We keep hearing the same thing from tomato and cucumber growers: their crews spend all day up at the crop wire, and the work trolleys they have are slow, awkward to climb onto and clogged with twine. I want our own pipe-rail work trolley for one person. It runs on the heating pipes between the rows, which are 51 mm pipes at 550 mm centres, at 60 m/min. It lifts 250 kg of worker, tools and crop until the floor they stand on is 3,500 mm up, in under half a minute. Down, that floor should be no higher than 550 mm, and it should be at least 1.7 m long. At the row's end one person moves the trolley sideways over level concrete to the next pair of pipes.

Keep it within 800 mm wide, 2,300 mm long and 500 kg empty. With the floor right up and the pipes 2 degrees out of level, a 200 N sideways pull by the worker mustn't tip it. The guardrail has to take 500 N. If the power dies, someone on the ground must be able to bring the worker down. The grower's own fitter must be able to work under the raised floor safely. It's warm, wet and full of twine in there. Growers also want hands disinfected on board, with the soaking time checked.

It runs on 24 V, 2,160 W continuous, because they bridge a dead trolley from its neighbour. One charge covers an eight-hour shift: 60 full lifts and an hour of driving. We'll build 300 a year, and I'd like the works cost under €8,000. We're a normal machine builder with welding, machining, tube and sheet work in house, and regular suppliers for castings, forgings, mouldings, extrusions, rubber, plating, coating, electronics and hydraulics.

The designer's answer:

## What the pipes and the worker impose

The pipes set the track, so the trolley stands on two lines 275 mm either side of its middle, however wide I build it. Empty it comes to about 496 kg, so I design for 750 kg loaded.

Three cases govern. At lift-off the scissor is flat and its leverage is worst. On the move with the deck down, a worker at one end and one side puts about 3 kN on a single roller. Fully raised, the trolley is tall and narrow.

Without ballast, and with the load's centre 0.7 m above the deck, the whole centre of gravity would be about 2.3 m above the pipes. It tips at atan(275/2,330), just under 7 degrees. At 2 degrees the righting moment is 6.9 kN × 0.19 m = 1.3 kN m. A pull 1.1 m above the deck would need about 290 N to tip it, but only about 210 N with the load 150 mm toward the low side. Platform rules commonly add a tenth to the pull, and 210 N doesn't cover 220 N. So 30 kg of steel lies low in the chassis: it adds 0.295 kN × 0.27 m / 4.57 m = 17 N, which makes 227 N. On paper that just passes without outriggers, but only if the tilt is watched and the scissor hardly sways. A sensor therefore stops lifting and raised travel at 2 degrees.

## Getting 3 m of rise into a low stack

A mast at one end would carry a worker 1.6 m away as a cantilever, with 3.9 kN m in its guides. A scissor carries the deck from below.

One stage would need arms over 3 m long, more than the length limit. Three stages fold too high: each closed stage takes 81 mm, and a third would put the deck at 566 mm. Two stages with 1,770 mm between end pins reach 3,500 mm at 64 degrees and close to 485 mm. The lower stage sinks into a 346 mm channel in the chassis.

The arms are 76 × 38 × 3 mm S355 tube, welded in pairs. Sleeves run through them, and most of these carry greaseless flanged bushes on chromed 25 mm pins. Welding pulls the sleeves, so their bush seats are finished afterwards.

## One cylinder, hung low

At lift-off the cylinder sees the payload (2.45 kN), the deck (0.92 kN) and half the scissor (0.6 kN). The deck rises 8.6 mm per millimetre of stroke, so it needs 3.97 × 8.6 = 34 kN. A 50 mm bore gives 35 kN at 180 bar and 39 kN at the relief valve's 200 bar.

That works only because the foot pin hangs 115 mm below the arm line. On the line, the ratio would be 33 and the force about 130 kN. The foot lugs run 675 mm along the arms as fishplates.

At the top the force falls to 17 kN. The 36 mm rod, taken alone over 1,738 mm, buckles at 57 kN. At 35 mm/s the 687 mm stroke takes 20 s. The oil takes 34 kN × 0.035 m/s = 1.2 kW at lift-off and half of that on average, so a 1.2 kW power pack serves, though its losses will slow the first moments.

## Holding the scissor's feet

The console-end pins are fixed. At the other end, steel rollers run on flat rails in folded tracks. Raised, they stand only 780 mm from the fixed pins. Plain sliding blocks are a risk there: I estimate that the raised deck would stick at a friction of 0.27, against 0.08 for bushed rollers.

A worker 750 mm toward the gate end also lifts the base pin: 2.45 kN × 854/781 = 2.7 kN, less about 0.5 kN of weight. So the pin lies in saddles under screwed caps, not in open notches.

## Driving on pipes and on concrete

One driven axle is cheaper than two hub motors, and its gearmotor fits under the closed scissor. A 0.37 kW brushed motor with a 15:1 gearbox and a 15:19 chain turns 100 mm treads at 190 rpm.

The rated 14 N m gives 280 N on the pipes. At an assumed 2% rolling resistance, 750 kg needs 147 N. On concrete the trolley runs on its 163 mm flanges, where the pull is 172 N. A spring brake holds it.

The shaft is 25 mm quenched and tempered 42CrMo4, because a keyway turns under the bending moment. The drive rollers are turned steel with acetal flanges. The idlers are acetal in one piece, on ball bearings. On a round pipe 3 kN presses on them with an estimated 165 MPa, and acetal dents from about 105 MPa, so they need steel treads, which aren't in the model yet.

A pan, a bulkhead, a tray and two flat covers keep twine out of the chain.

## Sideways to the next row

Fixed castors would hang among the pipes, and four jacks would need four cylinders. Instead, two swing frames with 80 mm wheels are tied by a link and turned 60 degrees by one 25 mm cylinder. They lift the flanges 25 mm off the floor.

At touch-down a loaded trolley needs 7.36 kN × 86/113 = 5.6 kN, against 8.8 kN rated. The frames stop short of centre, so a double pilot-operated check valve holds them.

## Making 300 a year

The volume and the cost aim rule out press tools. The chassis is S235 sheet, laser cut, folded, welded and powder coated. Its rounded three-way corners can't be folded, so they are investment cast: 1,200 a year. Acetal pieces are machined or laser cut, not moulded.

Deck, guardrail, gate and tank are stainless 304, since they meet wet hands and disinfectant. The deck is turret punched with raised grip collars, and 100 mm toe boards are welded onto its sides and its console end. The guardrail is two bent hoops joined by four rails, 550 and 1,100 mm above the deck. Platform rules commonly ask for toe boards and 1,100 mm, and rails at 900 mm would fall 200 mm short. A flat tie joins the feet of the gate's hoop, which has no fixed panel to brace it.

The tank hangs inside the gate, high enough to pass over the middle rail. A sensor in the box above sees the hands, and a lamp shows the time.

## Power, cables and hoses

Two 12 V, 110 Ah batteries sit low, one each side of the channel. A 15 kg ballast bar is bolted down beside each, clear of the drains. A shift takes 23 Ah for lifts (70 A × 20 s × 60), 20 Ah for driving and at most 24 Ah for standing loads: 67 of 110 Ah. Either of two emergency stops cuts the contactor, brake, valves and gate drivers together. The motor board blocks the drive while the pump runs, even when the ground panel's raise key has started it.

The harness runs inside the far arms. Its free loops of 450 and 370 mm bridge spans of 385 and 175 mm at full height. The lift hose has loops of 480 and 460 mm over 390 and 410 mm, and bends at 50 mm or more.

## Building and servicing it

The chassis is welded with tracks and saddles in a jig. Axles and swing frames go in from below. The scissor is pinned on the bench, rolled into the open track ends and let down into its saddles. Ballast, batteries, deck, guardrail, controls and gate follow.

For service, a hinged prop is flipped over from beside the chassis and stops a roller with the empty deck at 2.3 m. The drive covers then lift out between the tracks.

## Check against the brief

- **Floor height:** met on concrete, 3,500 mm up and 485 mm down. On pipes it stands higher, and keeps within 550 mm if their tops are at most 96 mm above the ground. The foot switch stands 14 mm higher.
- **Floor length:** met, 1,935 mm.
- **250 kg:** to be tested. The 34 kN leaves little for friction below 180 bar, and arm stress at lift-off needs measuring. The idlers' treads must change first.
- **Lift time:** to be tested; 20 s at the cylinder's rated speed.
- **Speed:** to be tested; 59.5 m/min at the motor's rated speed with the deck down. With the deck raised it is held to 40 m/min; whether 60 is wanted there too must be asked.
- **Pipes:** met. The flanges have 2.5 mm of play to each pipe.
- **Size:** met, 710 mm wide and 2,045 mm long over the bumper screws.
- **Mass:** to be weighed. The pieces add up to about 490 kg, with 30 kg of ballast and 5.4 kg of toe boards among them, and I allow 6 kg for cables, hoses and oil. That makes 496 kg and leaves 4 kg; 40 kg of ballast would take it past 500 kg.
- **200 N pull at 2 degrees:** to be tested, about 307 N calculated with the load in the middle and 227 N with it 150 mm off. Two people's 400 N would tip it. The 7 N above the 220 N of platform rules rest on where I assume the load to be, so the test must pull with 220 N. They also leave out sway: 10 mm at the deck costs 3.97 kN × 0.01 m / 4.57 m = 9 N, so the scissor's sideways play and bending must be worked out before release.
- **Guardrail, 500 N:** to be tested. Rails at 900 mm would put an estimated 110 MPa on the cable holes in the legs; at 1,100 mm that becomes 110 × 1,100/900 = 134 MPa.
- **Sideways move:** to be tested for pushing effort.
- **Lowering without power:** to be tested. A pull knob on the ground panel works the lowering valve by cable, through the power pack's hand release.
- **Safe service:** to be tested. With the deck empty the prop holds 1.52 kN × 2.96 = 4.5 kN, all on one roller; it isn't for a loaded deck.
- **Twine and wet:** to be tested. Twine can still wind round the hubs between rollers and walls, and guards for them have to be designed.
- **Hand disinfection:** provided; the sensor's setting is to be tested.
- **24 V, 2,160 W:** met. Lifting takes 73 A, or 1,750 W. Driving at the same time would miss it by 3%: 70 + 20 + 3 = 93 A, or 2,230 W. A motor start draws 48 A for two seconds, which would exceed it further. That is why the motor board blocks the drive while the pump runs.
- **Bridging a dead trolley:** to be tested, through the 120 A socket. Flat batteries draw charging current on top of the 73 A, all through the neighbour's 100 A fuse, so that sum has to be settled first.
- **Shift:** to be tested, about 61% of capacity.
- **Cost:** not costed, which must be done before release. Folded sheet, one lift cylinder, one driven axle and catalogue parts serve it.
- **Climbing on:** missed. The open gate leaves only about 340 mm, under a timer box 1.02 m above the deck, and growers already complain of awkward climbing. The way in must be clear overhead: two posts instead of the hoop, with the hand sensor and lamp moved onto the gate. Alone, a leg of the present tube would see 500 N × 1.1 m / 1.61 cm³ = 340 MPa, so the posts must be stronger; set 35 mm further out, beside a deck that tipping keeps narrow, they leave about 410 mm, to be tried with crews. The gate is 1.01 m high and counts on the timer box above it, so it must then reach 1,100 mm by itself. The doorway also lacks a toe board, which mustn't become one more thing to climb over, and there is no step up to the 485 mm floor. Posts, gate swing, toe board and step have to be worked out within the 4 kg that are left, which the idlers' steel treads and the hub guards must share. The model doesn't have this way in yet, and that holds up its release.

Known weak spot: it won't start loaded up a 5% ramp, which needs about 515 N against 429 N at peak. Whether growers have such ramps is still to be asked; if so, it needs a stronger gearmotor.

design.py (build123d, millimetres) builds the pieces and their assembly, and ends with product, the parts list, where each made piece names the folder of its shop programs. Its other words: bodies: what moves as one, the first standing still; joins: how the copies of a body hold; joints: a tree, each at 0 in the pose drawn; stops: copies that meet at the end of a range; loops: pins that close a linkage; couples: gears, screws, belts and cables; rolls: how it runs on the floor; cables: drawn only; order: each copy with the way it comes from, and how far; show: about six seconds of the product at work; along: threaded on before the wire is fixed; carries: the load of its use; yearly: how many are made in a year; spec: the ratings, loads, sizes and flows of such a product; drives: what moves each axis; tools: tool points with their payload. Part 1 of 4:

FILE: design.py
"""A pipe-rail scissor trolley for greenhouses, with the deck down and the transfer wheels up.

x runs along the rails from the console end to the gate end, y across them, z up from the floor.
Of a pair of copies the near one (-y), or the one at the console end (-x), comes first.
"""

import math
from functools import cache

from build123d import *


# ---- Stock: sheet gauges, each with its inside bend radius
THIN, THIN_R = 1.52, 1.6
DECK_T, DECK_R = 3.04, 4
SHEET, SHEET_R = 3.04, 3.5
PLATE, PLATE_R = 4.76, 5
CHEEK_T = 6.35
LUG_T = 9.53
SQUARE, TUBE_WALL, TUBE_R = 38.1, 3, 6  # square tube of the cross tubes and swing arms
CLEAR = {3: 3.2, 5: 5.5, 6: 6.6, 8: 9, 10: 11, 12: 13.5}  # clearance hole for each screw size
NUT_HOLE = {6: 8, 8: 10.5}  # pilot hole for a DIN 929 weld nut
RIVET_NUT_HOLE, RIVET_NUT_HT = 9, 0.6  # M6 with a reduced head, and the height of that head
STUD_HOLE = 7.8  # clears the flange of an M6 weld stud
SEAM = 0.2  # gap at a welded corner
EDGE_BREAK = 0.3  # of all cut edges in sheet metal, tumbled or brushed; they are drawn square
BUTTON_HOLE = 22.3  # IEC 60947-5-1 panel hole
SENSOR_HOLE = 18.5  # for an M18 sensor

# ---- Chassis
LENGTH, WIDTH = 1980, 710
SKIRT_Z, TOP_Z = 60, 295
EDGE_R = 22  # outside radius of the top edges and corners
CORNER = 45  # from the outer faces to the seams of a ball corner
END_X, SIDE_Y = LENGTH / 2, WIDTH / 2
SEAM_X = END_X - CORNER
WALL_Y = 173  # the channel that the scissor sinks into, to each side
BAY_Y = WALL_Y + SHEET
FLOOR_Z = SKIRT_Z + SHEET
UPSTAND = 45  # flange of the trays
NOTCH_Y, NOTCH_Z = 138, 158  # the scissor's tails swing down into this notch
NOTCH_FLOOR, NOTCH_BACK = 135, (-835, 200)  # behind it, 25 mm and more from the tails and arms
HATCH_X, HATCH_Y = 545, 305  # opening under each battery cover
COVER_X, COVER_Y, COVER_Z, COVER_R = 580, (140, 338), 350, 20
COVER_END_X, COVER_END_Y, COVER_END_R = 586, (180, 316), 9
COVER_SCREW_X, COVER_SCREW_Y = 555, (206, 290)
BUMPER, BUMPER_T = (150, 75), 25
BUMPER_Y, BUMPER_Z, BUMPER_BOLTS = 240, 103, 90
PUMP_TRAY_X = (-450, 305)
MOTOR_TRAY_X, BULKHEAD_X = (510, 672), (850, 925)
CROSS_X, CROSS_TOP = (-680, -610), 150
ANCHORS = {"hose": (-55, 128), "harness": (45, 128)}  # y, z: here the cross member holds them
CROSS_SCREW = 19  # from the edge of a tray
PAN_Z, PAN_LIP, PAN_SCREW_Y = 26, 28, 100
GUARD_Z, GUARD_LIP, GUARD_SCREW_Y = 204, 32, (30, 120)  # drive covers
GROMMET_HOLE, GROMMET_BORE = 35, 28
GROMMETS = {"battery": (-320, 178), "feed": (-365, 205), "sensor": (290, 195)}  # x, z in the walls
RECESS, RECESS_X, RECESS_Z = (310, 100), 970, 190  # ground panel in the closed end, clear of the scissor
GROUND = {"Main switch": (115, 0), "Charge socket": (52, 0), "Stop fuse": (5, 22), "Control fuse": (5, -22),
          "Raise key": (-38, 0), "Stop button": (-85, 0), "Lowering knob": (-132, 0)}  # y, z on it
FLANGED, FLANGE_HOLE_GAP = {"Main switch": (44, 0), "Charge socket": (40, 90)}, 60  # body and turn of the flange; its two screws
PIPE_SENSOR_STRIP, PIPE_SENSOR_GAP = 48, 10

# ---- Batteries and power parts
BATTERY, BATTERY_GAP = (508, 110, 238), 9.53  # 12 V 110 Ah front-terminal block; the pads between it and the wall
BATTERY_Y = BAY_Y + BATTERY_GAP + BATTERY[1] / 2
POST_X, POST_Y, POST_Z = -230, 28, 205
BATTERY_PAD, BATTERY_PAD_Z, END_PAD_Z = (300, 40), (110, 225), 125
BALLAST, BALLAST_Y, BALLAST_BOLTS = (320, 40, 150), 328, 220  # a flat bar between each battery and the skirt
CLAMP_W, CLAMP_SCREWS, CLAMP_Z = 70, (-20, 20), 326
FUSE_AT, FUSE_SCREWS = (-430, 205), 44
CONTACTOR_X, CONTACTOR_SCREWS = 888, 76  # on the bulkhead
PACK_AT, PACK_AXIS, PACK_SCREWS = (32, 15), 65, 82  # the power pack's manifold on the pump tray
BOX, BOX_AT = (225, 175, 90), (-290, 79)  # control box
BOX_STUDS = [(x, y) for x in (-80, 80) for y in (-65, 65)]
GLAND_X, GLAND_Z = [(k - 2.5) * 34 for k in range(6)], 27
BOX_RIM, BOX_SCREWS = (8, 16), [(x, y) for x in (-75, 75) for y in (-78, 78)]
LID_LIP = 14  # of all three lids; it hangs outside the walls, so that water drips off
GASKET_T, GASKET_GAP = 4.76, 3.2  # the foam, and from a rim up to the walls' edge: it is squeezed by a third
MOTOR_BOARD, MOTOR_BOARD_Y = (200, 110), 11
PANEL_BOARD, PANEL_BOARD_AT = (70, 110), (-10, -95)  # in the console box
FUSE_PEG = (47, -24)  # of the fuse holder on the motor board
HARNESS_PLUG, STOP_PLUG = (19, -32), (26, -21)  # on the panel board
TERMINAL_POSTS = [(-37, -50), (37, -50)]  # back up the motor board's row of plugs
BOARD_T, BOARD_INSET, STANDOFF = 1.6, 5, 8

# ---- Rollers and drive
GAUGE, PIPE = 550, 51  # pipe rail: 51 mm heating pipes at 550 mm centres
TREAD_D, FLANGE_D, FLANGE_W = 100, 163, 22
AXLE_X, AXLE_Z = 760, FLANGE_D / 2
TREAD_Y = ((GAUGE - PIPE) / 2 - 2.5, 325)
FLANGE_Y = TREAD_Y[0] - FLANGE_W
SHAFT_D, AXLE_SLOT = 25, 40
UNIT_BOLTS, UNIT_FOOT, UNIT_H = 99, 14, 35.8  # bearing unit UCFL205
HUB_Y, HUB_D, HUB_END_Y, POCKET_D = BAY_Y + UNIT_H, 60, 282, 76
FLANGE_PCD, FLANGE_SCREWS = 80, 4
KEY_W, KEY_H, KEY_DEPTH, KEY_TOP = 8, 7, 4, 15.8  # DIN 6885 key for a 25 mm shaft
ROLLER_KEY, SPROCKET_KEY = 50, 25
END_TAP, END_DRILL = 24, 30  # M10 in the ends of both axles
END_FLOAT = 0.5  # of each drive roller on its shaft, and of the base pin toward each saddle
IDLER_AXLE_D = 31.75
BALL_OD, BALL_RIM, BALL_W = 52, 33.6, 15  # ball bearing 6205
BALL_SEAT = BALL_OD + 2  # with a tolerance ring, which keeps its grip when the acetal grows warm
IDLER_BEARING_Y = (227, 300)
PITCH, LINKS, TEETH = 12.7, 44, (15, 19)  # ISO 08B-1 chain; motor and axle sprockets
CHAIN_C, CHAIN_Y = 171.3, 100
SPROCKET_T, SPROCKET_L = 7.2, 28
MOTOR_H, GEARBOX_Y, MOTOR_BOLTS = 70, 72, [(x, y) for x in (-28, 28) for y in (5, 60)]
MOTOR_PLUG = (-70, -70, 0)  # where the cable enters, from the output shaft's axis
MOTOR_Z = FLOOR_Z + MOTOR_H
MOTOR_X = AXLE_X - math.sqrt(CHAIN_C**2 - (MOTOR_Z - AXLE_Z) ** 2)

# ---- Transfer gear, in the position that carries the trolley
SWING_X, SWING_Z, SWING = (-510, 390), 105, 60
SWING_D, SWING_HOLE, SWING_SLOT = 28.575, 28.97, 33  # 1 1/8 inch bar, 1 9/64 inch drill
SWING_ARM = (-28, 95)
WHEEL_D, WHEEL_HUB = 80, 45
WHEEL_X, WHEEL_Y, WHEEL_DROP = 60, 262, 90
LEVER, LEVER_TIP = 115, 18
HALF_BEARING, HALF_SCREWS, HALF_PLAY = (80, 30, 45), 56, 0.3
LEVER_Y = WALL_Y - HALF_BEARING[2] - 0.8 - LUG_T  # inner face
SHOULDER_D, SHOULDER_L = 16, 20  # ISO 7379 shoulder screws
RAM_PINS = 247  # transfer cylinder from pin to pin, wheels up
RAM_STROKE = 2 * LEVER * math.sin(math.radians(SWING / 2))
LEVER_TOP = SWING_Z + LEVER * math.cos(math.radians(SWING / 2))
RAM_X = SWING_X[1] - RAM_STROKE / 2 - RAM_PINS
ANCHOR_L, ANCHOR_NECK = 130, 24  # behind the cylinder's pin, and from the pin down to the rib
WHEEL_SENSOR = (355, 166)

# ---- Scissor
ARM, ARM_H, ARM_W = 1770, 76.2, 38.1  # between the end pins; the tube
TAIL, NOSE = 95, 35  # beyond the pins: the outer arms at the console end, all other ends
INNER_Y, OUTER_Y = 63, 106
PIVOT_X, PIVOT_Z, STAGE = -ARM / 2, 266, 81  # base pivot; height of one closed stage
DECK_Z, DECK_TOP = 485, 3500
CLOSED = math.degrees(math.asin(STAGE / ARM))
OPEN = math.degrees(math.asin((STAGE + (DECK_TOP - DECK_Z) / 2) / ARM))
SLIDER_X = PIVOT_X + ARM * math.cos(math.radians(CLOSED))
PIN_D, PIN_PLAY = 25, 0.07  # before 0.015 of hard chrome
SLEEVE_D, SLEEVE_BORE, SLEEVE_HOLE, WELD_BEVEL = 38.1, 25.4, 38.5, 2
BUSH_OD, BUSH_L, BUSH_T = 28, 16.5, 1.5  # ISO 3547 flanged bush 25 x 28
END_PLAY = 0.3
INNER_FACE, OUTER_FACE = INNER_Y - ARM_W / 2, OUTER_Y + ARM_W / 2
KNEE_Y = INNER_Y + 20.5  # end of the inner arms' sleeves
PIN_SLEEVE_Y = KNEE_Y + BUSH_T + END_PLAY
CENTRE_Y = 2 * INNER_Y - KNEE_Y
KEEPER, KEEPER_EDGE, KEEPER_SCREWS = (26, 56), 8.6, [(24, -18), (24, 18)]
PIN_SLOT, PIN_END = 5, 4  # slot for the keeper, and the pin beyond it
TAIL_TUBE = (-75, 17)
CROSS_TUBES = {"lower": (130, 1150, 1550), "upper": (300, 650, 1620)}
HARNESS_D, HARNESS_Z, CAP_NOTCH = 9, 27, 14  # the harness runs inside the far arms
HARNESS_X, HARNESS_EYE_Y = {"lower": (300,), "upper": (170, 1480)}, 18  # its holes in their sides, and its eye on the last cross tube
FOOT_PIN, ROD_PIN = (375, -115), (1400, 19)  # the lift cylinder's pins, in their frames
FISH_X, FISH_NOSE, FISH_TOP, FISH_BELLY = (165, 840), 12, 25, [(250, -45), (540, -70)]  # the foot lugs, in their frame
BEAM_X, ROD_EYE = ROD_PIN[0] + 45 + ARM_H / 2, 25
ROD_LUG_Y = ROD_EYE / 2 + 0.5
HOSE_EYES = (280, 620)  # under the near lower arm
HOSE_D, HOSE_R, HOSE_DROP = 12, 50, 16  # the lift hose, its least radius, and its eyes' height
RAM_HOSE_D, RAM_LOOP_X, RAM_LOOP_Y = 10, (185, 235), (-163, -91)  # the transfer hoses, and the corners of the loop in the one to the cylinder's foot
EYE_HOLE, EYE_BORE = 20, {"hose": 14, "cable": 10.5}  # for a grommet, and in it
BRIDGE_AT, BRIDGE_W = (700, -110), 124  # its eye under the lower inner frame
PAD, PAD_X = (80, 25), (150, 1600)
PAD_T = STAGE * math.cos(math.radians(CLOSED)) - ARM_H
TRACK_H, TRACK_Y = 58, 138  # height about the pivot; edge of the flanges
TRACK_X = (-150, 925)  # the rollers' way; the deck tracks run on to the other end
WEB_Y = WALL_Y - PLATE
TANG = 16  # the flats of the pins that stand still
WAY, WAY_WELD, WAY_WELDS = (25.4, 9.525), (30, 8), range(-885, 886, 118)  # the rollers' rails, and the slots that they are welded through
RUNNER_D, RUNNER_W, GUIDE, GUIDE_PLAY = 46, 17, (50, 44), 1.2  # track roller; the plate beside it and its play to the web
SADDLE, SADDLE_SCREWS, SADDLE_CAP, SIDE_PLAY = (100, 45, 15.88), 70, (14.287, 12.7), 1.5  # base pivot
PROP_AT, PROP_R, PROP_PLAY = (770, 150, TOP_Z + 16), 16, 0.5  # the service prop's hinge
PROP_L, PROP_FACE, PROP_EAR = 165, 38, (-25, 50)  # at work, from the hinge to its face; that face; the feet of its ears
DECK_SENSOR = (500, 322)

# ---- Deck and guardrail
HOOP_X, HOOP_Y, HOOP_D, HOOP_WALL, HOOP_R = 950, 207.5, 34.925, 2, 75
DECK_X, DECK_Y, DECK_EDGE = 967.5, 225, 70
HOOP_Z = (DECK_Z - DECK_EDGE, DECK_Z + 1240)
POST_NOTCH = 36
GRIP_D, GRIP_H, GRIP_PITCH, GRIP_ROWS, GRIP_COLUMNS = 12, 2.5, (50, 42), 9, 37
DECK_SCREW_X, DECK_SCREW_Y = (-825, -475, -175, 175, 475, 825), 151
PEDAL_D, PEDAL_HOLE = 104, 72.5
TOE_H, TOE_LIP, TOE_SIDE, TOE_END = 100, 12, (930, 216), (187, 958)  # toe boards: half the length, and the outer face from the deck's middle
TAB_L, TAB_LAP, TAB_BOLT_X, TAB_BOLT_Z = 90, 3, 890, (430, 462)
RAIL_W, RAIL_H, RAIL_WALL, RAIL_R = 25.4, 44.45, 1.5, 3
RAIL_TOPS, RAIL_X = (DECK_Z + 550, DECK_Z + 1100), 937
PANEL_Y, PANEL_DEEP = 190, 27.5  # between the legs of a hoop
HEAD_Z, HEAD_DEEP = (1502, 1582), 110
HEAD_X = DECK_X - HEAD_DEEP / 2
HEAD_RIM, HEAD_SCREWS = (7, 16), [(x, y) for x in (-36, 12) for y in (-180, 180)]
POST_HOLE, POST_HOLE_Z = 12, (447, 1533)  # the cables rise inside the hoops
VENT_D, VENT_Z = 10, 600  # plugged holes in the legs, toward the deck
PANEL_Z = 865
GATE_Y, GATE_Z = (-186, 178), (890, 1496)
HINGE_AT, HINGE_Z, HINGE_L, HINGE_LEAF = (946, 184), (1100, 1386), 76, 2.5
HINGE_SCREW_X, HINGE_SCREWS = 958, (-24, 24)
GATE_STOP, GATE_STOP_Y = (34, 60), -195  # one opposite each hinge
LATCH_Y, LATCH_PIN, LATCH_THROW, LATCH_SCREWS = -175, (28, 8), 9, 34  # the case's nose; from there to the finger pin, and its size
TANK, TANK_Z = (200, 88, 200), 1050
TANK_STUDS, TANK_STUD_Z = (-70, 70), 178  # inside, above the liquid
CONTROL_X = 15  # from the lid's middle toward the worker
CONTROLS = {"stop": -150, "up": -100, "down": -58, "way": -14, "speed": 42, "gauge": 120}  # y
GAUGE_D, POT_D, LAMP_Y = 52, 10, -100
WHEEL_SWITCH_Y, BUZZER_Y, HAND_SENSOR_X = 30, 10, -15

X, Y, Z = Vector(1, 0, 0), Vector(0, 1, 0), Vector(0, 0, 1)
SIDES = (-1, 1)
UP = (Align.CENTER, Align.CENTER, Align.MIN)
CUT = Mode.SUBTRACT


# ======================================================================== features
def facing(at, way, across=None):
    """A place whose z points along way."""
    return Location(Plane(at, x_dir=across or (X if abs(Vector(way).X) < 0.9 else Y), z_dir=way))


def block(xs, ys, zs, mode=Mode.ADD):
    """A box between two x, two y and two z."""
    with Locations((sum(xs) / 2, sum(ys) / 2, sum(zs) / 2)):
        Box(abs(xs[1] - xs[0]), abs(ys[1] - ys[0]), abs(zs[1] - zs[0]), mode=mode)


def rod(start, way, d, length, mode=Mode.ADD):
    with Locations(facing(start, way)):
        Cylinder(d / 2, length, align=UP, mode=mode)


def holes(plane, points, d, reach=20):
    """Round holes at points of the plane, cut to each side of it."""
    with BuildSketch(plane) as circles:
        with Locations(*points):
            Circle(d / 2)
    extrude(circles.sketch, amount=reach, both=True, mode=CUT)


def hexagon(flats, z, height, mode=Mode.ADD):
    with BuildSketch(Plane.XY.offset(z)) as outline:
        RegularPolygon(flats / 2, 6, major_radius=False)
    extrude(outline.sketch, amount=height, mode=mode)


def turned(profile):
    """Revolves a closed half section of (radius, z) about z."""
    with BuildSketch(Plane.XZ) as half:
        Polygon(*profile, align=None)
    revolve(half.sketch, axis=Axis.Z)


def span(size):
    return (-size / 2, size / 2)


def bent(points, t, radius):
    """Section of a bent sheet: one face runs through the points, the metal lies to its left."""
    face = [Vector(p) for p in points]
    lefts = [Z.cross((b - a).normalized()) for a, b in zip(face, face[1:])]
    mitres = [lefts[0], *((m + n) / (1 + m.dot(n)) for m, n in zip(lefts, lefts[1:])), lefts[-1]]
    back = [p + m * t for p, m in zip(face, mitres)]
    with BuildSketch() as section:
        with BuildLine():
            Polyline(*face, *back[::-1], close=True)
        make_face()
        for k in range(1, len(face) - 1):
            inside, outside = (back[k], face[k]) if lefts[k - 1].cross(lefts[k]).Z > 0 else (face[k], back[k])
            fillet(section.vertices().sort_by_distance(inside)[0], radius)
            fillet(section.vertices().sort_by_distance(outside)[0], radius + t)
    return section.sketch


def fold_xz(points, t, radius, ys):
    """A sheet bent through points (x, z), between two y."""
    extrude(Plane.XZ.offset(-ys[1]) * bent(points, t, radius), amount=ys[1] - ys[0])


def fold_yz(points, t, radius, xs):
    """A sheet bent through points (y, z), between two x."""
    extrude(Plane.YZ.offset(xs[0]) * bent(points, t, radius), amount=xs[1] - xs[0])


def tray(length, width, x_walls, y_walls, t=THIN, radius=THIN_R):
    """A tray on z = 0. x_walls, y_walls: heights of the walls at both ends of that axis, 0 for none. The corners close to a seam."""
    def section(size, walls):
        return [(-size / 2, walls[0])] * bool(walls[0]) + [(-size / 2, 0), (size / 2, 0)] + [(size / 2, walls[1])] * bool(walls[1])

    def short(size, walls, by):
        return [s * (size / 2 - by * bool(wall)) for s, wall in zip(SIDES, walls)]

    bend = radius + t
    fold_xz(section(length, x_walls), t, radius, short(width, y_walls, bend))
    fold_yz(section(width, y_walls), t, radius, short(length, x_walls, bend))
    for s, x_wall, y_wall in zip(SIDES, x_walls, y_walls):
        if x_wall:
            block((s * length / 2, s * (length / 2 - t)), short(width, y_walls, t + SEAM), (bend + 0.5, x_wall))
        if y_wall:
            block(short(length, x_walls, t + SEAM), (s * width / 2, s * (width / 2 - t)), (bend + 0.5, y_wall))


def tube(xs, w, h, wall=TUBE_WALL, radius=TUBE_R):
    """Rectangular tube along x, w across and h high."""
    with BuildSketch(Plane.YZ.offset(xs[0])) as section:
        RectangleRounded(w, h, radius)
        RectangleRounded(w - 2 * wall, h - 2 * wall, radius - wall, mode=CUT)
    extrude(section.sketch, amount=xs[1] - xs[0])


def tapered(length, r0, r1):
    """Outline round two circles, length apart along x."""
    lean = math.asin((r0 - r1) / length)
    c, s = math.cos(lean), math.sin(lean)
    with BuildSketch() as outline:
        Polygon((r0 * s, -r0 * c), (length + r1 * s, -r1 * c), (length + r1 * s, r1 * c), (r0 * s, r0 * c), align=None)
        Circle(r0)
        with Locations((length, 0)):
            Circle(r1)
    return outline.sketch


def board_holes(size):
    return [(sx * (size[0] / 2 - BOARD_INSET), sy * (size[1] / 2 - BOARD_INSET)) for sx in SIDES for sy in SIDES] + TERMINAL_POSTS * (size == MOTOR_BOARD)


# ======================================================================== chassis
@cache
def make_side_shell():
    with BuildPart() as shell:
        fold_yz([(SIDE_Y, SKIRT_Z), (SIDE_Y, TOP_Z), (BAY_Y, TOP_Z)], SHEET, EDGE_R - SHEET, (-SEAM_X, SEAM_X))
        with BuildSketch(Plane.XY.offset(TOP_Z)):  # battery hatch
            RectangleRounded(2 * HATCH_X, 2 * HATCH_Y, 10)
        extrude(amount=-SHEET, mode=CUT)
    return shell.part


def end_plate():
    """What both ends of the chassis share, at the +x end."""
    extrude(Plane.XY.offset(SKIRT_Z) * bent([(SEAM_X, -SIDE_Y), (END_X, -SIDE_Y), (END_X, SIDE_Y), (SEAM_X, SIDE_Y)], SHEET, EDGE_R - SHEET), amount=TOP_Z - CORNER - SKIRT_Z)
    fold_xz([(END_X, SKIRT_Z), (END_X, TOP_Z), (SEAM_X, TOP_Z)], SHEET, EDGE_R - SHEET, span(WIDTH - 2 * CORNER))
    holes(Plane.YZ.offset(END_X), [(s * BUMPER_Y + y, BUMPER_Z) for s in SIDES for y in span(BUMPER_BOLTS)], CLEAR[8])


@cache
def make_notched_end():
    with BuildPart() as end:
        end_plate()
        with BuildSketch(Plane.YZ.offset(END_X)):
            with Locations((0, TOP_Z)):
                RectangleRounded(2 * NOTCH_Y, 2 * (TOP_Z - NOTCH_Z), 6)
        extrude(amount=-CORNER, mode=CUT)
    return end.part


@cache
def make_closed_end():
    with BuildPart() as end:
        end_plate()
        with BuildSketch(Plane.YZ.offset(END_X)):
            with Locations((0, RECESS_Z)):
                RectangleRounded(*RECESS, 6)
        extrude(amount=-SHEET, mode=CUT)
    return end.part


def flange_holes(name):
    return [Vector(GROUND[name]) + (x * X).rotate(Axis.Z, FLANGED[name][1]) for x in span(FLANGE_HOLE_GAP)]


@cache
def make_stop_recess():
    """Keeps the ground panel's switches, fuses and socket behind the bumpers."""
    deep = END_X - SHEET - RECESS_X + THIN
    with BuildPart() as recess:
        tray(RECESS[0] + 10, RECESS[1] + 10, [deep] * 2, [deep] * 2)
        holes(Plane.XY, [GROUND[name] for name in ("Stop fuse", "Control fuse", "Raise key", "Stop button")], BUTTON_HOLE)
        holes(Plane.XY, [GROUND["Lowering knob"]], CLEAR[10])
        for name, (body, _) in FLANGED.items():
            holes(Plane.XY, [GROUND[name]], body + 1)
            holes(Plane.XY, flange_holes(name), CLEAR[5])
    return recess.part


@cache
def make_ball_corner():
    with BuildPart() as hollow:
        Box(*[2 * (CORNER - SHEET)] * 3)
        fillet(hollow.edges(), EDGE_R - SHEET)
    with BuildPart() as corner:
        Box(*[2 * CORNER] * 3)
        fillet(corner.edges(), EDGE_R)
        add(hollow.part, mode=CUT)
        Box(*[2 * CORNER] * 3, align=Align.MIN, mode=Mode.INTERSECT)
    return corner.part


@cache
def make_inner_wall():
    """Carries the axles, the swing frames and a base track."""
    end, under = END_X - SHEET, TOP_Z - SHEET
    half = [(end, SKIRT_Z), (end, TOP_Z - EDGE_R), (END_X - EDGE_R, under), (SEAM_X, under), (SEAM_X, TOP_Z)]
    with BuildPart() as wall:
        with BuildSketch(Plane.XZ):
            Polygon(*half, *[(-x, z) for x, z in half[::-1]], align=None)
            with Locations((0, TOP_Z), (DECK_SENSOR[0], TOP_Z)):  # ears for the battery clamp and the deck sensor
                RectangleRounded(CLAMP_W, 94, 8)
            for xs, z, slot in ((span(2 * AXLE_X), AXLE_Z, AXLE_SLOT), (SWING_X, SWING_Z, SWING_SLOT)):  # the shafts come in from below
                with Locations(*[(x, z / 2) for x in xs]):
                    SlotCenterToCenter(z, slot, rotation=90, mode=CUT)
        extrude(amount=SHEET / 2, both=True)
        holes(Plane.XZ, [(x + dx, AXLE_Z) for x in span(2 * AXLE_X) for dx in span(UNIT_BOLTS)], CLEAR[12])
        holes(Plane.XZ, GROMMETS.values(), GROMMET_HOLE)
        holes(Plane.XZ, [DECK_SENSOR, WHEEL_SENSOR], SENSOR_HOLE)
        holes(Plane.XZ, [(x, CLAMP_Z) for x in CLAMP_SCREWS], CLEAR[6])
        holes(Plane.XZ, [(FUSE_AT[0], FUSE_AT[1] + z) for z in span(FUSE_SCREWS)], NUT_HOLE[6])
    return wall.part


@cache
def make_pump_tray():
    """Floor of the channel."""
    x0, x1 = PUMP_TRAY_X
    with BuildPart() as floor:
        fold_xz([(x0, SKIRT_Z + UPSTAND), (x0, SKIRT_Z), (x1, SKIRT_Z), (x1, SKIRT_Z + UPSTAND)], SHEET, SHEET_R, span(2 * WALL_Y))
        holes(Plane.XY.offset(SKIRT_Z), [(PACK_AT[0], PACK_AT[1] + y) for y in span(PACK_SCREWS)], CLEAR[10])
        holes(Plane.XY.offset(SKIRT_Z), [(BOX_AT[0] + x, BOX_AT[1] + y) for x, y in BOX_STUDS], STUD_HOLE)
        holes(Plane.XY.offset(SKIRT_Z), [(x0 + 40, -150), (x1 - 40, 150)], 16)  # drains
    return floor.part


def drive_wall(x0, x1):
    """A floor with a wall at x0, whose lip carries the drive covers."""
    lip = GUARD_Z - THIN - SHEET
    fold_xz([(x0 - GUARD_LIP, lip), (x0, lip), (x0, SKIRT_Z), (x1, SKIRT_Z)], SHEET, SHEET_R, span(2 * WALL_Y))
    holes(Plane.XY.offset(lip), [(x0 - CROSS_SCREW, s * y) for s in SIDES for y in GUARD_SCREW_Y], NUT_HOLE[6])


@cache
def make_motor_tray():
    """The slots let the gearmotor slide to tighten the chain."""
    x0, x1 = MOTOR_TRAY_X
    with BuildPart() as floor:
        drive_wall(x0, x1)
        with BuildSketch(Plane.XY.offset(SKIRT_Z)):
            with Locations(*[(MOTOR_X + x, y) for x, y in MOTOR_BOLTS]):
                SlotCenterToCenter(8, CLEAR[8])
        extrude(amount=SHEET, mode=CUT)
        holes(Plane.XY.offset(SKIRT_Z), [(x1 - CROSS_SCREW, s * PAN_SCREW_Y) for s in SIDES], NUT_HOLE[6])
        holes(Plane.YZ.offset(x0), [(MOTOR_PLUG[1], MOTOR_Z)], EYE_HOLE, 2 * SHEET)
    return floor.part


@cache
def make_drive_bulkhead():
    """Closes the drive toward the gate end, and carries the main contactor."""
    x0, x1 = BULKHEAD_X
    with BuildPart() as bulkhead:
        drive_wall(x0, x1)
        holes(Plane.XY.offset(SKIRT_Z), [(x0 + CROSS_SCREW, s * PAN_SCREW_Y) for s in SIDES] + [(CONTACTOR_X, y) for y in span(CONTACTOR_SCREWS)], NUT_HOLE[6])
    return bulkhead.part


@cache
def make_cross_member():
    """Holds the lift hose and the harness where their loops to the scissor begin."""
    x0, x1 = CROSS_X
    with BuildPart() as angle:
        fold_xz([(x0, SKIRT_Z), (x1, SKIRT_Z), (x1, CROSS_TOP)], SHEET, SHEET_R, span(2 * WALL_Y))
        holes(Plane.YZ.offset(x1), ANCHORS.values(), EYE_HOLE)
    return angle.part


@cache
def make_notch_tray():
    """Floor and back wall of the notch."""
    (x, top), under = NOTCH_BACK, NOTCH_FLOOR - SHEET
    with BuildPart() as recess:
        fold_xz([(SHEET - END_X, under), (x + SHEET, under), (x + SHEET, top)], SHEET, SHEET_R, span(2 * WALL_Y))
        holes(Plane.XY.offset(under), [(x - 40, s * NOTCH_Y) for s in SIDES], 16)  # drains
    return recess.part


@cache
def make_sensor_strip():
    """Holds a sensor over the far pipe."""
    with BuildPart() as strip:
        block(span(PIPE_SENSOR_STRIP), (BAY_Y, SIDE_Y - SHEET), (SKIRT_Z, FLOOR_Z))
        holes(Plane.XY.offset(SKIRT_Z), [(0, GAUGE / 2)], SENSOR_HOLE)
    return strip.part


@cache
def make_battery_tray():
    """Ties the skirt to the inner wall. A rubber pad at each end takes up the battery's tolerance."""
    x, top = BATTERY[0] / 2 + PAD_T + SHEET, SKIRT_Z + 2 * UPSTAND
    with BuildPart() as floor:
        fold_xz([(-x, top), (-x, SKIRT_Z), (x, SKIRT_Z), (x, top)], SHEET, SHEET_R, (BAY_Y, SIDE_Y - SHEET))
        holes(Plane.XY.offset(SKIRT_Z), [(x, (HATCH_Y + SIDE_Y) / 2) for x in (-200, 200)], 16)  # drains
        holes(Plane.XY.offset(SKIRT_Z), [(x, BALLAST_Y) for x in span(BALLAST_BOLTS)], CLEAR[10])
    return floor.part


@cache
def make_battery_clamp():
    """Lies on the battery and hooks over its outer edge. The slots set it to the battery's height."""
    top, outside = FLOOR_Z + BATTERY[2], BATTERY_Y + BATTERY[1] / 2
    with BuildPart() as clamp:
        fold_yz([(BAY_Y, CLAMP_Z + 14), (BAY_Y, top), (outside, top), (outside, top - 22)], SHEET, SHEET_R, span(CLAMP_W))
        with BuildSketch(Plane.XZ.offset(-BAY_Y)):
            with Locations(*[(x, CLAMP_Z) for x in CLAMP_SCREWS]):
                SlotCenterToCenter(5, CLEAR[6], rotation=90)
        extrude(amount=-SHEET, mode=CUT)
    return clamp.part


@cache
def make_battery_pad():
    """Cushions the battery against the wall."""
    with BuildPart() as pad:
        with BuildSketch():
            RectangleRounded(*BATTERY_PAD, 5)
        extrude(amount=BATTERY_GAP)
    return pad.part


@cache
def make_ballast_bar():
    """Steadies the raised trolley against a sideways pull. It is bolted down from below."""
    with BuildPart() as bar:
        Box(*BALLAST, align=UP)
        for x in span(BALLAST_BOLTS):  # M10
            rod((x, 0, 0), Z, 10, END_TAP, CUT)
            rod((x, 0, 0), Z, 8.5, END_DRILL, CUT)
    return bar.part


@cache
def make_cover_end():
    top = COVER_Z - THIN
    with BuildPart() as end:
        fold_xz([(COVER_END_X, TOP_Z), (COVER_END_X, top), (COVER_SCREW_X - 14, top)], SHEET, COVER_END_R, span(COVER_END_Y[1] - COVER_END_Y[0]))
        holes(Plane.XY.offset(top), [(COVER_SCREW_X, y) for y in span(COVER_SCREW_Y[1] - COVER_SCREW_Y[0])], NUT_HOLE[6])
    return end.part


@cache
def make_battery_cover():
    with BuildPart() as cover:
        fold_yz([(COVER_Y[1], TOP_Z + 0.5), (COVER_Y[1], COVER_Z), (COVER_Y[0], COVER_Z)], THIN, COVER_R - THIN, (-COVER_X, COVER_X))
        fillet(cover.edges().filter_by(Axis.Z).group_by(Axis.Y)[0], 8)
        holes(Plane.XY.offset(COVER_Z), [(s * COVER_SCREW_X, y) for s in SIDES for y in COVER_SCREW_Y], CLEAR[6])
    return cover.part


def bumper(t):
    with BuildPart() as layer:
        with BuildSketch():
            RectangleRounded(*BUMPER, 6)
            with GridLocations(BUMPER_BOLTS, 0, 2, 1):
                Circle(CLEAR[8] / 2, mode=CUT)
        extrude(amount=t)
    return layer.part


@cache
def make_bumper_pad():
    return bumper(BUMPER_T)


@cache
def make_bumper_plate():
    return bumper(SHEET)


@cache
def make_drive_pan():
    """Closes the chain drive from below against crop twine."""
    x0, x1, side = MOTOR_TRAY_X[1], BULKHEAD_X[0], WALL_Y - 1
    bend, lip = THIN + THIN_R, SKIRT_Z - THIN
    with BuildPart() as pan:
        fold_xz([(x0 - PAN_LIP, lip), (x0, lip), (x0, PAN_Z), (x1, PAN_Z), (x1, lip), (x1 + PAN_LIP, lip)], THIN, THIN_R, span(2 * (side - bend)))
        fold_yz([(-side, lip), (-side, PAN_Z), (side, PAN_Z), (side, lip)], THIN, THIN_R, (x0 + bend, x1 - bend))
        holes(Plane.XY.offset(SKIRT_Z), [(x, s * PAN_SCREW_Y) for x in (x0 - CROSS_SCREW, x1 + CROSS_SCREW) for s in SIDES], CLEAR[6])
    return pan.part


@cache
def make_drive_cover():
    """One of two halves over the gearmotor and the chain. Each slides to the middle and lifts out between the tracks."""
    walls = (MOTOR_TRAY_X[0], BULKHEAD_X[0])
    with BuildPart() as cover:
        block((walls[0] - GUARD_LIP, walls[1]), (0.5, WALL_Y - 1), span(THIN))
        fillet(cover.edges().filter_by(Axis.Z), 3)
        holes(Plane.XY, [(x - CROSS_SCREW, y) for x in walls for y in GUARD_SCREW_Y], CLEAR[6])
    return cover.part


# ======================================================================== rollers and drive
def shaft_section(d, half, lead=1):
    """Outside of a chamfered shaft, centred on z = 0."""
    return [(d / 2 - lead, -half), (d / 2, lead - half), (d / 2, half - lead), (d / 2 - lead, half)]


def end_taps(half):
    """M10 in both ends, for the screws of the end washers."""
    for s in SIDES:
        rod((0, 0, s * half), -s * Z, 10, END_TAP, CUT)
        rod((0, 0, s * half), -s * Z, 8.5, END_DRILL, CUT)


DRIVE_HALF = HUB_END_Y + END_FLOAT  # proud of the hubs, so that the end washers seat on the shaft
ROLLER_KEY_Y = (HUB_Y + HUB_END_Y) / 2
KEYWAYS = [(-ROLLER_KEY_Y, ROLLER_KEY), (ROLLER_KEY_Y, ROLLER_KEY), (CHAIN_Y + (SPROCKET_T - SPROCKET_L) / 2, SPROCKET_KEY)]
SHAFT_FIT = SHAFT_D - 0.02  # h7 in the bearing units and hubs


@cache
def make_drive_shaft():
    with BuildPart() as shaft:
        turned([(0, -DRIVE_HALF), *shaft_section(SHAFT_FIT, DRIVE_HALF), (0, DRIVE_HALF)])
        end_taps(DRIVE_HALF)
        with BuildSketch(Plane.YZ.offset(SHAFT_D / 2 - KEY_DEPTH)):
            for z, length in KEYWAYS:
                with Locations((0, z)):
                    SlotOverall(length, KEY_W, rotation=90)
        extrude(amount=KEY_DEPTH, mode=CUT)
    return shaft.part


# Half sections of the turned pieces: the outside and the bore, each from the low z to the high z. The rollers' z is the y of the far side.
ROLLER_OUT = [(HUB_D / 2 - 1, HUB_Y), (HUB_D / 2, HUB_Y + 1), (HUB_D / 2, TREAD_Y[0]), (TREAD_D / 2, TREAD_Y[0]), (TREAD_D / 2, TREAD_Y[1] - 2), (TREAD_D / 2 - 2, TREAD_Y[1])]
ROLLER_IN = [(SHAFT_D / 2 + 1, HUB_Y), (SHAFT_D / 2, HUB_Y + 1), (SHAFT_D / 2, HUB_END_Y), (POCKET_D / 2, HUB_END_Y), (POCKET_D / 2, TREAD_Y[1] - 1), (POCKET_D / 2 + 1, TREAD_Y[1])]
FLANGE_OUT = [(FLANGE_D / 2 - 2, FLANGE_Y), (FLANGE_D / 2, FLANGE_Y + 2), (FLANGE_D / 2, TREAD_Y[0] - 5), (FLANGE_D / 2 - 12, TREAD_Y[0])]  # the cone leads it between the pipes
FLANGE_IN = [(TREAD_D / 2 + 0.3, FLANGE_Y), (TREAD_D / 2 + 0.3, FLANGE_Y + SHEET), (HUB_D / 2 + 0.05, FLANGE_Y + SHEET), (HUB_D / 2 + 0.05, TREAD_Y[0] - 1), (HUB_D / 2 + 1.05, TREAD_Y[0])]
IDLER_OUT = [*FLANGE_OUT, (TREAD_D / 2, TREAD_Y[0]), *ROLLER_OUT[-2:]]
IDLER_IN = [(BALL_SEAT / 2 + 1, FLANGE_Y), (BALL_SEAT / 2, FLANGE_Y + 1), (BALL_SEAT / 2, IDLER_BEARING_Y[0] + BALL_W), (BALL_OD / 2 - 3, IDLER_BEARING_Y[0] + BALL_W),
            (BALL_OD / 2 - 3, IDLER_BEARING_Y[1]), (BALL_SEAT / 2, IDLER_BEARING_Y[1]), (BALL_SEAT / 2, TREAD_Y[1] - 1), (BALL_SEAT / 2 + 1, TREAD_Y[1])]
IDLER_HALF = IDLER_BEARING_Y[1] + BALL_W - 0.5
JOURNAL = [(IDLER_AXLE_D / 2, IDLER_BEARING_Y[0]), (SHAFT_D / 2, IDLER_BEARING_Y[0]), (SHAFT_D / 2, IDLER_HALF - 1), (SHAFT_D / 2 - 1, IDLER_HALF)]
SPACER_L = IDLER_BEARING_Y[1] - IDLER_BEARING_Y[0] - BALL_W
FLANGE_HOLES = [(FLANGE_PCD / 2 * math.cos(a), FLANGE_PCD / 2 * math.sin(a)) for a in ((k + 0.5) * math.tau / FLANGE_SCREWS for k in range(FLANGE_SCREWS))]
FLANGE_TAP, FLANGE_DRILL = 16, 20


@cache
def make_drive_roller():
    with BuildPart() as roller:
        turned(ROLLER_OUT + ROLLER_IN[::-1])
        block((0, KEY_TOP), span(KEY_W), (HUB_Y, HUB_END_Y), CUT)
        for x, y in FLANGE_HOLES:  # M6
            rod((x, y, TREAD_Y[0]), Z, 6, FLANGE_TAP, CUT)
            rod((x, y, TREAD_Y[0]), Z, 5, FLANGE_DRILL, CUT)
    return roller.part


@cache
def make_drive_flange():
    with BuildPart() as flange:
        turned(FLANGE_OUT + FLANGE_IN[::-1])
        holes(Plane.XY.offset(FLANGE_Y), FLANGE_HOLES, CLEAR[6], FLANGE_W)
    return flange.part


@cache
def make_flange_ring():
    """Lies flush in the flange and spreads the screws' load over the acetal."""
    with BuildPart() as ring_:
        Cylinder(TREAD_D / 2, SHEET, align=UP)
        Hole(HUB_D / 2 + 0.5)
        holes(Plane.XY, FLANGE_HOLES, CLEAR[6])
    return ring_.part


@cache
def make_end_washer():
    """Holds a roller on its axle, or a deck track on its pin."""
    with BuildPart() as washer:
        Cylinder(IDLER_AXLE_D / 2, CHEEK_T, align=UP)
        Hole(CLEAR[10] / 2)
    return washer.part


@cache
def make_idler_roller():
    with BuildPart() as roller:
        turned(IDLER_OUT + IDLER_IN[::-1])
    return roller.part


@cache
def make_idler_axle():
    with BuildPart() as axle:
        turned([(0, -IDLER_HALF), *[(r, -z) for r, z in JOURNAL[::-1]], *JOURNAL, (0, IDLER_HALF)])
        end_taps(IDLER_HALF)
    return axle.part


@cache
def make_idler_spacer():
    with BuildPart() as spacer:
        Cylinder(IDLER_AXLE_D / 2, SPACER_L, align=UP)
        Hole(SLEEVE_BORE / 2)
    return spacer.part


@cache
def make_axle_plate():
    with BuildPart() as plate:
        with BuildSketch():
            RectangleRounded(UNIT_BOLTS + 42, 56, 20)
            Circle(IDLER_AXLE_D / 2 + 0.15, mode=CUT)
            with GridLocations(UNIT_BOLTS, 0, 2, 1):
                Circle(CLEAR[12] / 2, mode=CUT)
        extrude(amount=CHEEK_T)
    return plate.part


# ======================================================================== transfer gear
SWING_HALF = WHEEL_Y + SQUARE / 2 + 4


@cache
def make_swing_shaft():
    with BuildPart() as shaft:
        Cylinder(SWING_D / 2, 2 * SWING_HALF)
    return shaft.part


@cache
def make_swing_arm():
    with BuildPart() as arm:
        tube(SWING_ARM, SQUARE, SQUARE)
        holes(Plane.XZ, [(0, 0)], SWING_HOLE)
    return arm.part


@cache
def make_fork_cheek():
    with BuildPart() as cheek:
        with BuildSketch():
            Circle(SQUARE / 2)
            Rectangle(SQUARE, WHEEL_DROP - SQUARE / 2, align=(Align.CENTER, Align.MIN))
            Circle(12.5 / 2, mode=CUT)
        extrude(amount=CHEEK_T / 2, both=True)
    return cheek.part


@cache
def make_swing_lever():
    with BuildPart() as lever:
        extrude(tapered(LEVER, 26, LEVER_TIP), amount=LUG_T)
        holes(Plane.XY, [(0, 0)], SWING_D + 0.3)
        holes(Plane.XY, [(LEVER, 0)], 12)  # M12
    return lever.part


HALF_BORE = SWING_D + HALF_PLAY


@cache
def make_swing_bearing():
    """One half of a split bearing. The chamfers clear the bracket's bends."""
    with BuildPart() as half:
        Box(*HALF_BEARING, align=(Align.CENTER, Align.MIN, Align.MIN))
        chamfer(half.edges().filter_by(Axis.Z).group_by(Axis.Y)[-1], PLATE_R - 1)
        Hole(HALF_BORE / 2)
        holes(Plane.XZ, [(x, HALF_BEARING[2] / 2) for x in span(HALF_SCREWS)], CLEAR[8], HALF_BEARING[1])
    return half.part


@cache
def make_swing_bracket():
    """Takes a split bearing from below. Its roof carries the trolley, its legs the cylinder's thrust."""
    length, high, deep = HALF_BEARING
    x, top = length / 2 + HALF_PLAY + PLATE, high + PLATE
    with BuildPart() as bracket:
        fold_xz([(x, -high), (x, top), (-x, top), (-x, -high)], PLATE, PLATE_R, span(deep))
        holes(Plane.XY.offset(top), [(x, 0) for x in span(HALF_SCREWS)], 8)  # M8
    return bracket.part


@cache
def make_swing_link():
    length = SWING_X[1] - SWING_X[0]
    with BuildPart() as link:
        with BuildSketch():
            SlotCenterToCenter(length, 2 * LEVER_TIP)
        extrude(amount=LUG_T)
        holes(Plane.XY, [(x, 0) for x in span(length)], SHOULDER_D + 0.5)
    return link.part


@cache
def make_link_spacer():
    with BuildPart() as spacer:
        Cylinder(LEVER_TIP, LUG_T, align=UP)
        Hole(SHOULDER_D / 2 + 0.25)
    return spacer.part


@cache
def make_anchor_rib():
    """Closes a box between the anchor, the floor and the wall, so that the thrust bends none of them."""
    x0, x1, top = RAM_X - ANCHOR_L, RAM_X + LEVER_TIP, LEVER_TOP - ANCHOR_NECK
    with BuildPart() as rib:
        fold_xz([(x1, FLOOR_Z), (x1, top), (x0, top), (x0, FLOOR_Z)], SHEET, SHEET_R, (-WALL_Y, -LEVER_Y - LUG_T))
    return rib.part


@cache
def make_ram_anchor():
    """Stands on the pump tray and takes the transfer cylinder's thrust."""
    drop = LEVER_TOP - FLOOR_Z
    with BuildPart() as anchor:
        with BuildSketch() as outline:
            Polygon((LEVER_TIP, -drop), (LEVER_TIP, LEVER_TIP), (-LEVER_TIP, LEVER_TIP), (-ANCHOR_L, 4 - ANCHOR_NECK), (-ANCHOR_L, -drop), align=None)
            fillet(outline.vertices().group_by(Axis.Y)[-1], 14)
            Circle(12 / 2, mode=CUT)  # M12
        extrude(amount=LUG_T)
    return anchor.part


# ======================================================================== scissor
def scissor_arm(tail, keepers=(), harness=()):
    """An arm with its first pivot at the origin and its outer face toward -y. keepers: each pin that is locked, and the way its keeper lies."""
    pivots = [(x, 0) for x in (0, ARM / 2, ARM)]
    with BuildPart() as arm:
        tube((-tail, ARM + NOSE), ARM_W, ARM_H)
        holes(Plane.XZ, pivots, SLEEVE_HOLE)
        with Locations(*[facing((x, s * ARM_W / 2, 0), -s * Y) for x, _ in pivots for s in SIDES]):  # the sleeves' welds lie in these bevels
            Cone(SLEEVE_HOLE / 2 + WELD_BEVEL, SLEEVE_HOLE / 2, WELD_BEVEL, align=UP, mode=CUT)
        if keepers:
            holes(Plane.XZ.offset(ARM_W / 2), [(pin + way * x, z) for pin, way in keepers for x, z in KEEPER_SCREWS], RIVET_NUT_HOLE, 2 * TUBE_WALL)
        if harness:
            holes(Plane.XZ.offset(-ARM_W / 2), [(x, 0) for x in harness], GROMMET_HOLE, 2 * TUBE_WALL)
    return arm.part


LOWER_KEEPERS, UPPER_KEEPERS = ((ARM / 2, 1), (ARM, -1)), ((0, 1), (ARM / 2, 1))


@cache
def make_lower_outer_arm():
    return scissor_arm(TAIL, LOWER_KEEPERS, HARNESS_X["lower"])


@cache
def make_upper_outer_arm():
    return scissor_arm(TAIL, UPPER_KEEPERS)


@cache
def make_lower_inner_arm():
    return scissor_arm(NOSE)


@cache
def make_upper_inner_arm():
    return scissor_arm(NOSE, harness=HARNESS_X["upper"])


@cache
def make_arm_cap():
    """Welded into a tube's end. The notch drains the tube and lets the harness out."""
    with BuildPart() as cap:
        with BuildSketch():
            RectangleRounded(ARM_W - 2 * TUBE_WALL - SEAM, ARM_H - 2 * TUBE_WALL - SEAM, TUBE_R - TUBE_WALL)
            with Locations((0, -HARNESS_Z - 10)):
                SlotCenterToCenter(20, CAP_NOTCH, rotation=90, mode=CUT)
        extrude(amount=-SHEET)
    return cap.part


def cross_tube(half, width=SQUARE):
    with BuildPart() as cross:
        tube((-half, half), width, SQUARE)
        holes(Plane.XY.offset(-SQUARE / 2), [(0, 0)], 5, 2 * TUBE_WALL)  # vent
    return cross.part


@cache
def make_tail_tube():
    return cross_tube(OUTER_FACE - ARM_W)


@cache
def make_cross_tube():
    return cross_tube(INNER_FACE)


@cache
def make_lift_beam():
    return cross_tube(OUTER_FACE - ARM_W, ARM_H)


FIXED_HALF = WEB_Y - END_PLAY - BUSH_T
GUIDE_Y, SADDLE_Y = WEB_Y - GUIDE_PLAY - CHEEK_T, WALL_Y - SADDLE[2]  # inner faces
RUNNER_Y = GUIDE_Y - END_PLAY - RUNNER_W
SLIDER_HALF = RUNNER_Y - END_PLAY - 2 * BUSH_T
BASE_HALF = SADDLE_Y - SIDE_PLAY - BUSH_T
CENTRE_HALF = KNEE_Y - INNER_Y
PIN_SLEEVE_HALF = (OUTER_FACE - PIN_SLEEVE_Y) / 2


def sleeve_bore(half):
    """Bore of a sleeve with an H7 seat for a bush in each end."""
    seat = [(SLEEVE_BORE / 2, half - BUSH_L), (BUSH_OD / 2, half - BUSH_L), (BUSH_OD / 2, half - 0.5), (BUSH_OD / 2 + 0.5, half)]
    return [(r, -z) for r, z in seat[::-1]] + seat


def sleeve(half, bore):
    with BuildPart() as boss:
        turned(shaft_section(SLEEVE_D, half, 0.5) + bore[::-1])
    return boss.part


@cache
def make_fixed_sleeve():
    return sleeve(FIXED_HALF, sleeve_bore(FIXED_HALF))


@cache
def make_base_sleeve():
    return sleeve(BASE_HALF, sleeve_bore(BASE_HALF))


@cache
def make_slider_sleeve():
    return sleeve(SLIDER_HALF, sleeve_bore(SLIDER_HALF))


@cache
def make_knee_sleeve():
    return sleeve(KNEE_Y, sleeve_bore(KNEE_Y))


@cache
def make_centre_sleeve():
    return sleeve(CENTRE_HALF, sleeve_bore(CENTRE_HALF))


PIN_SLEEVE_IN = [(PIN_D / 2 + 0.5, -PIN_SLEEVE_HALF), (PIN_D / 2, 0.5 - PIN_SLEEVE_HALF), (PIN_D / 2, PIN_SLEEVE_HALF - 0.5), (PIN_D / 2 + 0.5, PIN_SLEEVE_HALF)]


@cache
def make_pin_sleeve():
    return sleeve(PIN_SLEEVE_HALF, PIN_SLEEVE_IN)


# Each pin: its two ends along its own z, and the faces that its keepers lie on
PIN_OVER, KEEPER_Y = PIN_SLOT + PIN_END, OUTER_FACE + RIVET_NUT_HT
PINS = {
    "knee": ((-KEEPER_Y - PIN_OVER, KEEPER_Y + PIN_OVER), (-KEEPER_Y, KEEPER_Y)),
    "centre": ((CENTRE_Y - BUSH_T, KEEPER_Y + PIN_OVER), (KEEPER_Y,)),
    "foot": ((-INNER_FACE - 2, INNER_FACE + PIN_OVER), (INNER_FACE,)),
    "rod": ((-ROD_LUG_Y - LUG_T - 2, ROD_LUG_Y + LUG_T + PIN_OVER), (ROD_LUG_Y + LUG_T,)),
    "slider": (span(2 * (GUIDE_Y + CHEEK_T - 0.5)), ()),
    "fixed": (span(2 * (WALL_Y - END_PLAY)), ()),
    "base": (span(2 * (WALL_Y - SIDE_PLAY - 0.5)), ()),
}

PIN_FLATS = {"slider": GUIDE_Y, "fixed": WEB_Y, "base": SADDLE_Y - END_FLOAT}  # from here outward, in the guide plates, the deck tracks' webs and the saddles


def pin(kind):
    (z0, z1), faces = PINS[kind]
    with BuildPart() as bar:
        with Locations((0, 0, z0)):
            Cylinder((PIN_D - PIN_PLAY) / 2, z1 - z0, align=UP)
        chamfer(bar.edges().filter_by(GeomType.CIRCLE), 1)
        for z in faces:  # slot for the keeper
            block((KEEPER_EDGE - 0.1, PIN_D), span(PIN_D), (z - math.copysign(0.1, z), z + math.copysign(PIN_SLOT - 0.1, z)), CUT)
        if kind in PIN_FLATS:
            for s in SIDES:
                for t in SIDES:
                    block((t * TANG / 2, t * PIN_D), span(PIN_D), (s * PIN_FLATS[kind], s * z1), CUT)
        if kind == "fixed":  # a screw in each end draws a deck track's web against the shoulder
            end_taps(z1)
    return bar.part


@cache
def make_knee_pin():
    return pin("knee")


@cache
def make_centre_pin():
    return pin("centre")


@cache
def make_foot_pin():
    return pin("foot")


@cache
def make_rod_pin():
    return pin("rod")


@cache
def make_slider_pin():
    return pin("slider")


@cache
def make_fixed_pin():
    return pin("fixed")


@cache
def make_base_pin():
    return pin("base")


@cache
def make_keeper():
    """Sits in a pin's slot, so that the pin neither turns nor walks."""
    with BuildPart() as keeper:
        with BuildSketch():
            with Locations((KEEPER_EDGE + KEEPER[0] / 2, 0)):
                RectangleRounded(*KEEPER, 3)
        extrude(amount=PLATE)
        holes(Plane.XY, KEEPER_SCREWS, CLEAR[6])
    return keeper.part


@cache
def make_foot_lug():
    """Hangs the cylinder's foot below the arm line, for leverage at lift-off. It is a fishplate too:
    it runs along the arm's most bent part, and its welds end on the neutral axis."""
    (x0, x1), (x, z), (before, behind), taper = FISH_X, FOOT_PIN, FISH_BELLY, 120
    with BuildPart() as lug:
        with BuildSketch(Plane.XY.shift_origin((-x, -z))) as outline:
            Polygon((x0, -FISH_NOSE), before, (x - 40, z - 32), (x + 40, z - 32), behind, (x1, -FISH_NOSE),
                    (x1, FISH_NOSE), (x1 - taper, FISH_TOP), (x0 + taper, FISH_TOP), (x0, FISH_NOSE), align=None)
            corners = outline.vertices().sort_by(Axis.X)
            fillet(corners[2:-2], 40)
            corners = outline.vertices().sort_by(Axis.X)
            fillet(corners[:2] + corners[-2:], 10)
        extrude(amount=LUG_T / 2, both=True)
        holes(Plane.XY, [(0, 0)], PIN_D)
        holes(Plane.XY, [(-x, y) for x, y in KEEPER_SCREWS], 6)  # M6
    return lug.part


@cache
def make_rod_lug():
    """Forks over the lift beam."""
    beam = BEAM_X - ARM_H / 2 - ROD_PIN[0]
    with BuildPart() as lug:
        with BuildSketch():
            Circle(31)
            Rectangle(beam + 40, 62, align=(Align.MIN, Align.CENTER))
            with Locations((beam + ARM_H / 2, 0)):
                RectangleRounded(ARM_H + SEAM, SQUARE + SEAM, TUBE_R, mode=CUT)
        extrude(amount=LUG_T / 2, both=True)
        holes(Plane.XY, [(0, 0)], PIN_D)
        holes(Plane.XY, KEEPER_SCREWS, 6)  # M6
    return lug.part


@cache
def make_hose_eye():
    """Leads the lift hose under an arm, or the harness over a cross tube."""
    with BuildPart() as eye:
        with BuildSketch():
            Circle(14)
            Rectangle(28, HOSE_DROP, align=(Align.CENTER, Align.MIN))
            Circle(EYE_HOLE / 2, mode=CUT)
        extrude(amount=SHEET / 2, both=True)
    return eye.part


@cache
def make_hose_bridge():
    """Leads the lift hose under the cylinder, between the lower inner arms."""
    top, inside = -BRIDGE_AT[1] - ARM_H / 2, INNER_FACE + 1
    with BuildPart() as bridge:
        with BuildSketch() as outline:
            Polygon((-BRIDGE_W / 2, -HOSE_DROP), (BRIDGE_W / 2, -HOSE_DROP), (BRIDGE_W / 2, top), (inside, top),
                    (inside, HOSE_DROP), (-inside, HOSE_DROP), (-inside, top), (-BRIDGE_W / 2, top), align=None)
            fillet(outline.vertices().filter_by_position(Axis.Y, -HOSE_DROP, HOSE_DROP), 14)
            Circle(EYE_HOLE / 2, mode=CUT)
        extrude(amount=SHEET / 2, both=True)
    return bridge.part


@cache
def make_rest_pad():
    with BuildPart() as pad:
        with BuildSketch():
            RectangleRounded(*PAD, 3)
        extrude(amount=PAD_T)
    return pad.part


def tang_hole(play):
    """Outline of a hole for a pin's flats, which lie along x."""
    with BuildSketch() as hole:
        Circle((PIN_D + play) / 2)
        Rectangle(2 * PIN_D, TANG + play, mode=Mode.INTERSECT)
    return hole.sketch


TRACK_L, TRACK_MID, TRACK_FLANGE = TRACK_X[1] - TRACK_X[0], sum(TRACK_X) / 2, WALL_Y - TRACK_Y
WAY_Z = (RUNNER_D + WAY[1]) / 2  # from a slider's pin to the middle of its rail
DECK_TRACK_TOP = DECK_Z - DECK_T - PIVOT_Z - 2 * STAGE


def weld_slots(half, z):
    """In a track's web. The rail is welded through them and along its back, so that no bead lies by the roller."""
    with BuildSketch(Plane.XZ) as slots:
        with Locations(*[(x, z) for x in WAY_WELDS if abs(x) < half]):
            SlotOverall(*WAY_WELD)
    extrude(slots.sketch, amount=-PLATE, mode=CUT)


def base_track():
    """An angle that opens toward +y, with its back on y = 0 and the slider's height on z = 0. Its flange holds the roller down."""
    fold_yz([(TRACK_FLANGE, TRACK_H / 2), (0, TRACK_H / 2), (0, -TRACK_H / 2 - 10)], PLATE, PLATE_R, span(TRACK_L))
    weld_slots(TRACK_L / 2, -WAY_Z)


@cache
def make_base_track():
    with BuildPart() as angle:
        base_track()
    return angle.part


@cache
def make_prop_track():
    """The far one, with the slot that guides the service prop."""
    x, y = TRACK_MID - PROP_AT[0], WALL_Y - PROP_AT[1]
    with BuildPart() as angle:
        base_track()
        block((x - 5, x + PROP_L + PROP_R), [y + dy for dy in span(LUG_T + 2 * PROP_PLAY)], (0, TRACK_H), CUT)
    return angle.part


@cache
def make_deck_track():
    """A channel that opens toward +y, with its back on y = 0 and the pivot's height on z = 0."""
    low, half = -TRACK_H / 2, TRACK_X[1]
    with BuildPart() as channel:
        fold_yz([(TRACK_FLANGE, DECK_TRACK_TOP), (0, DECK_TRACK_TOP), (0, low), (TRACK_FLANGE, low)], PLATE, PLATE_R, span(2 * half))
        for x in span(ARM):
            extrude(Plane.XZ * Pos(x, 0) * tang_hole(0.2), amount=-PLATE, mode=CUT)
        weld_slots(half, WAY_Z)
        holes(Plane.XY.offset(DECK_TRACK_TOP), [(x, WALL_Y - DECK_SCREW_Y) for x in DECK_SCREW_X], NUT_HOLE[8])
    return channel.part


@cache
def make_roller_rail():
    with BuildPart() as bar:
        Box(TRACK_L, *WAY)
    return bar.part


RUNNER_OUT = [(RUNNER_D / 2 - 0.5, 0), (RUNNER_D / 2, 0.5), (RUNNER_D / 2, RUNNER_W - 0.5), (RUNNER_D / 2 - 0.5, RUNNER_W)]
RUNNER_IN = [(BUSH_OD / 2, 0), (BUSH_OD / 2, RUNNER_W - 0.5), (BUSH_OD / 2 + 0.5, RUNNER_W)]


@cache
def make_track_roller():
    """Turns on a bush, which goes in from the top. It rolls with a friction of 0.08, and the raised deck would stick at 0.27."""
    with BuildPart() as roller:
        turned(RUNNER_OUT + RUNNER_IN[::-1])
    return roller.part


@cache
def make_guide_plate():
    """Rides on a slider pin's flats, between roller and web, and takes only the side load."""
    with BuildPart() as plate:
        with BuildSketch():
            RectangleRounded(*GUIDE, 3)
            add(tang_hole(0.2), mode=CUT)
        extrude(amount=CHEEK_T)
    return plate.part


SADDLE_TOP, SADDLE_SLOT, SADDLE_TAP, SADDLE_DRILL = PIN_D / 2, TANG + 0.8, 20, 25
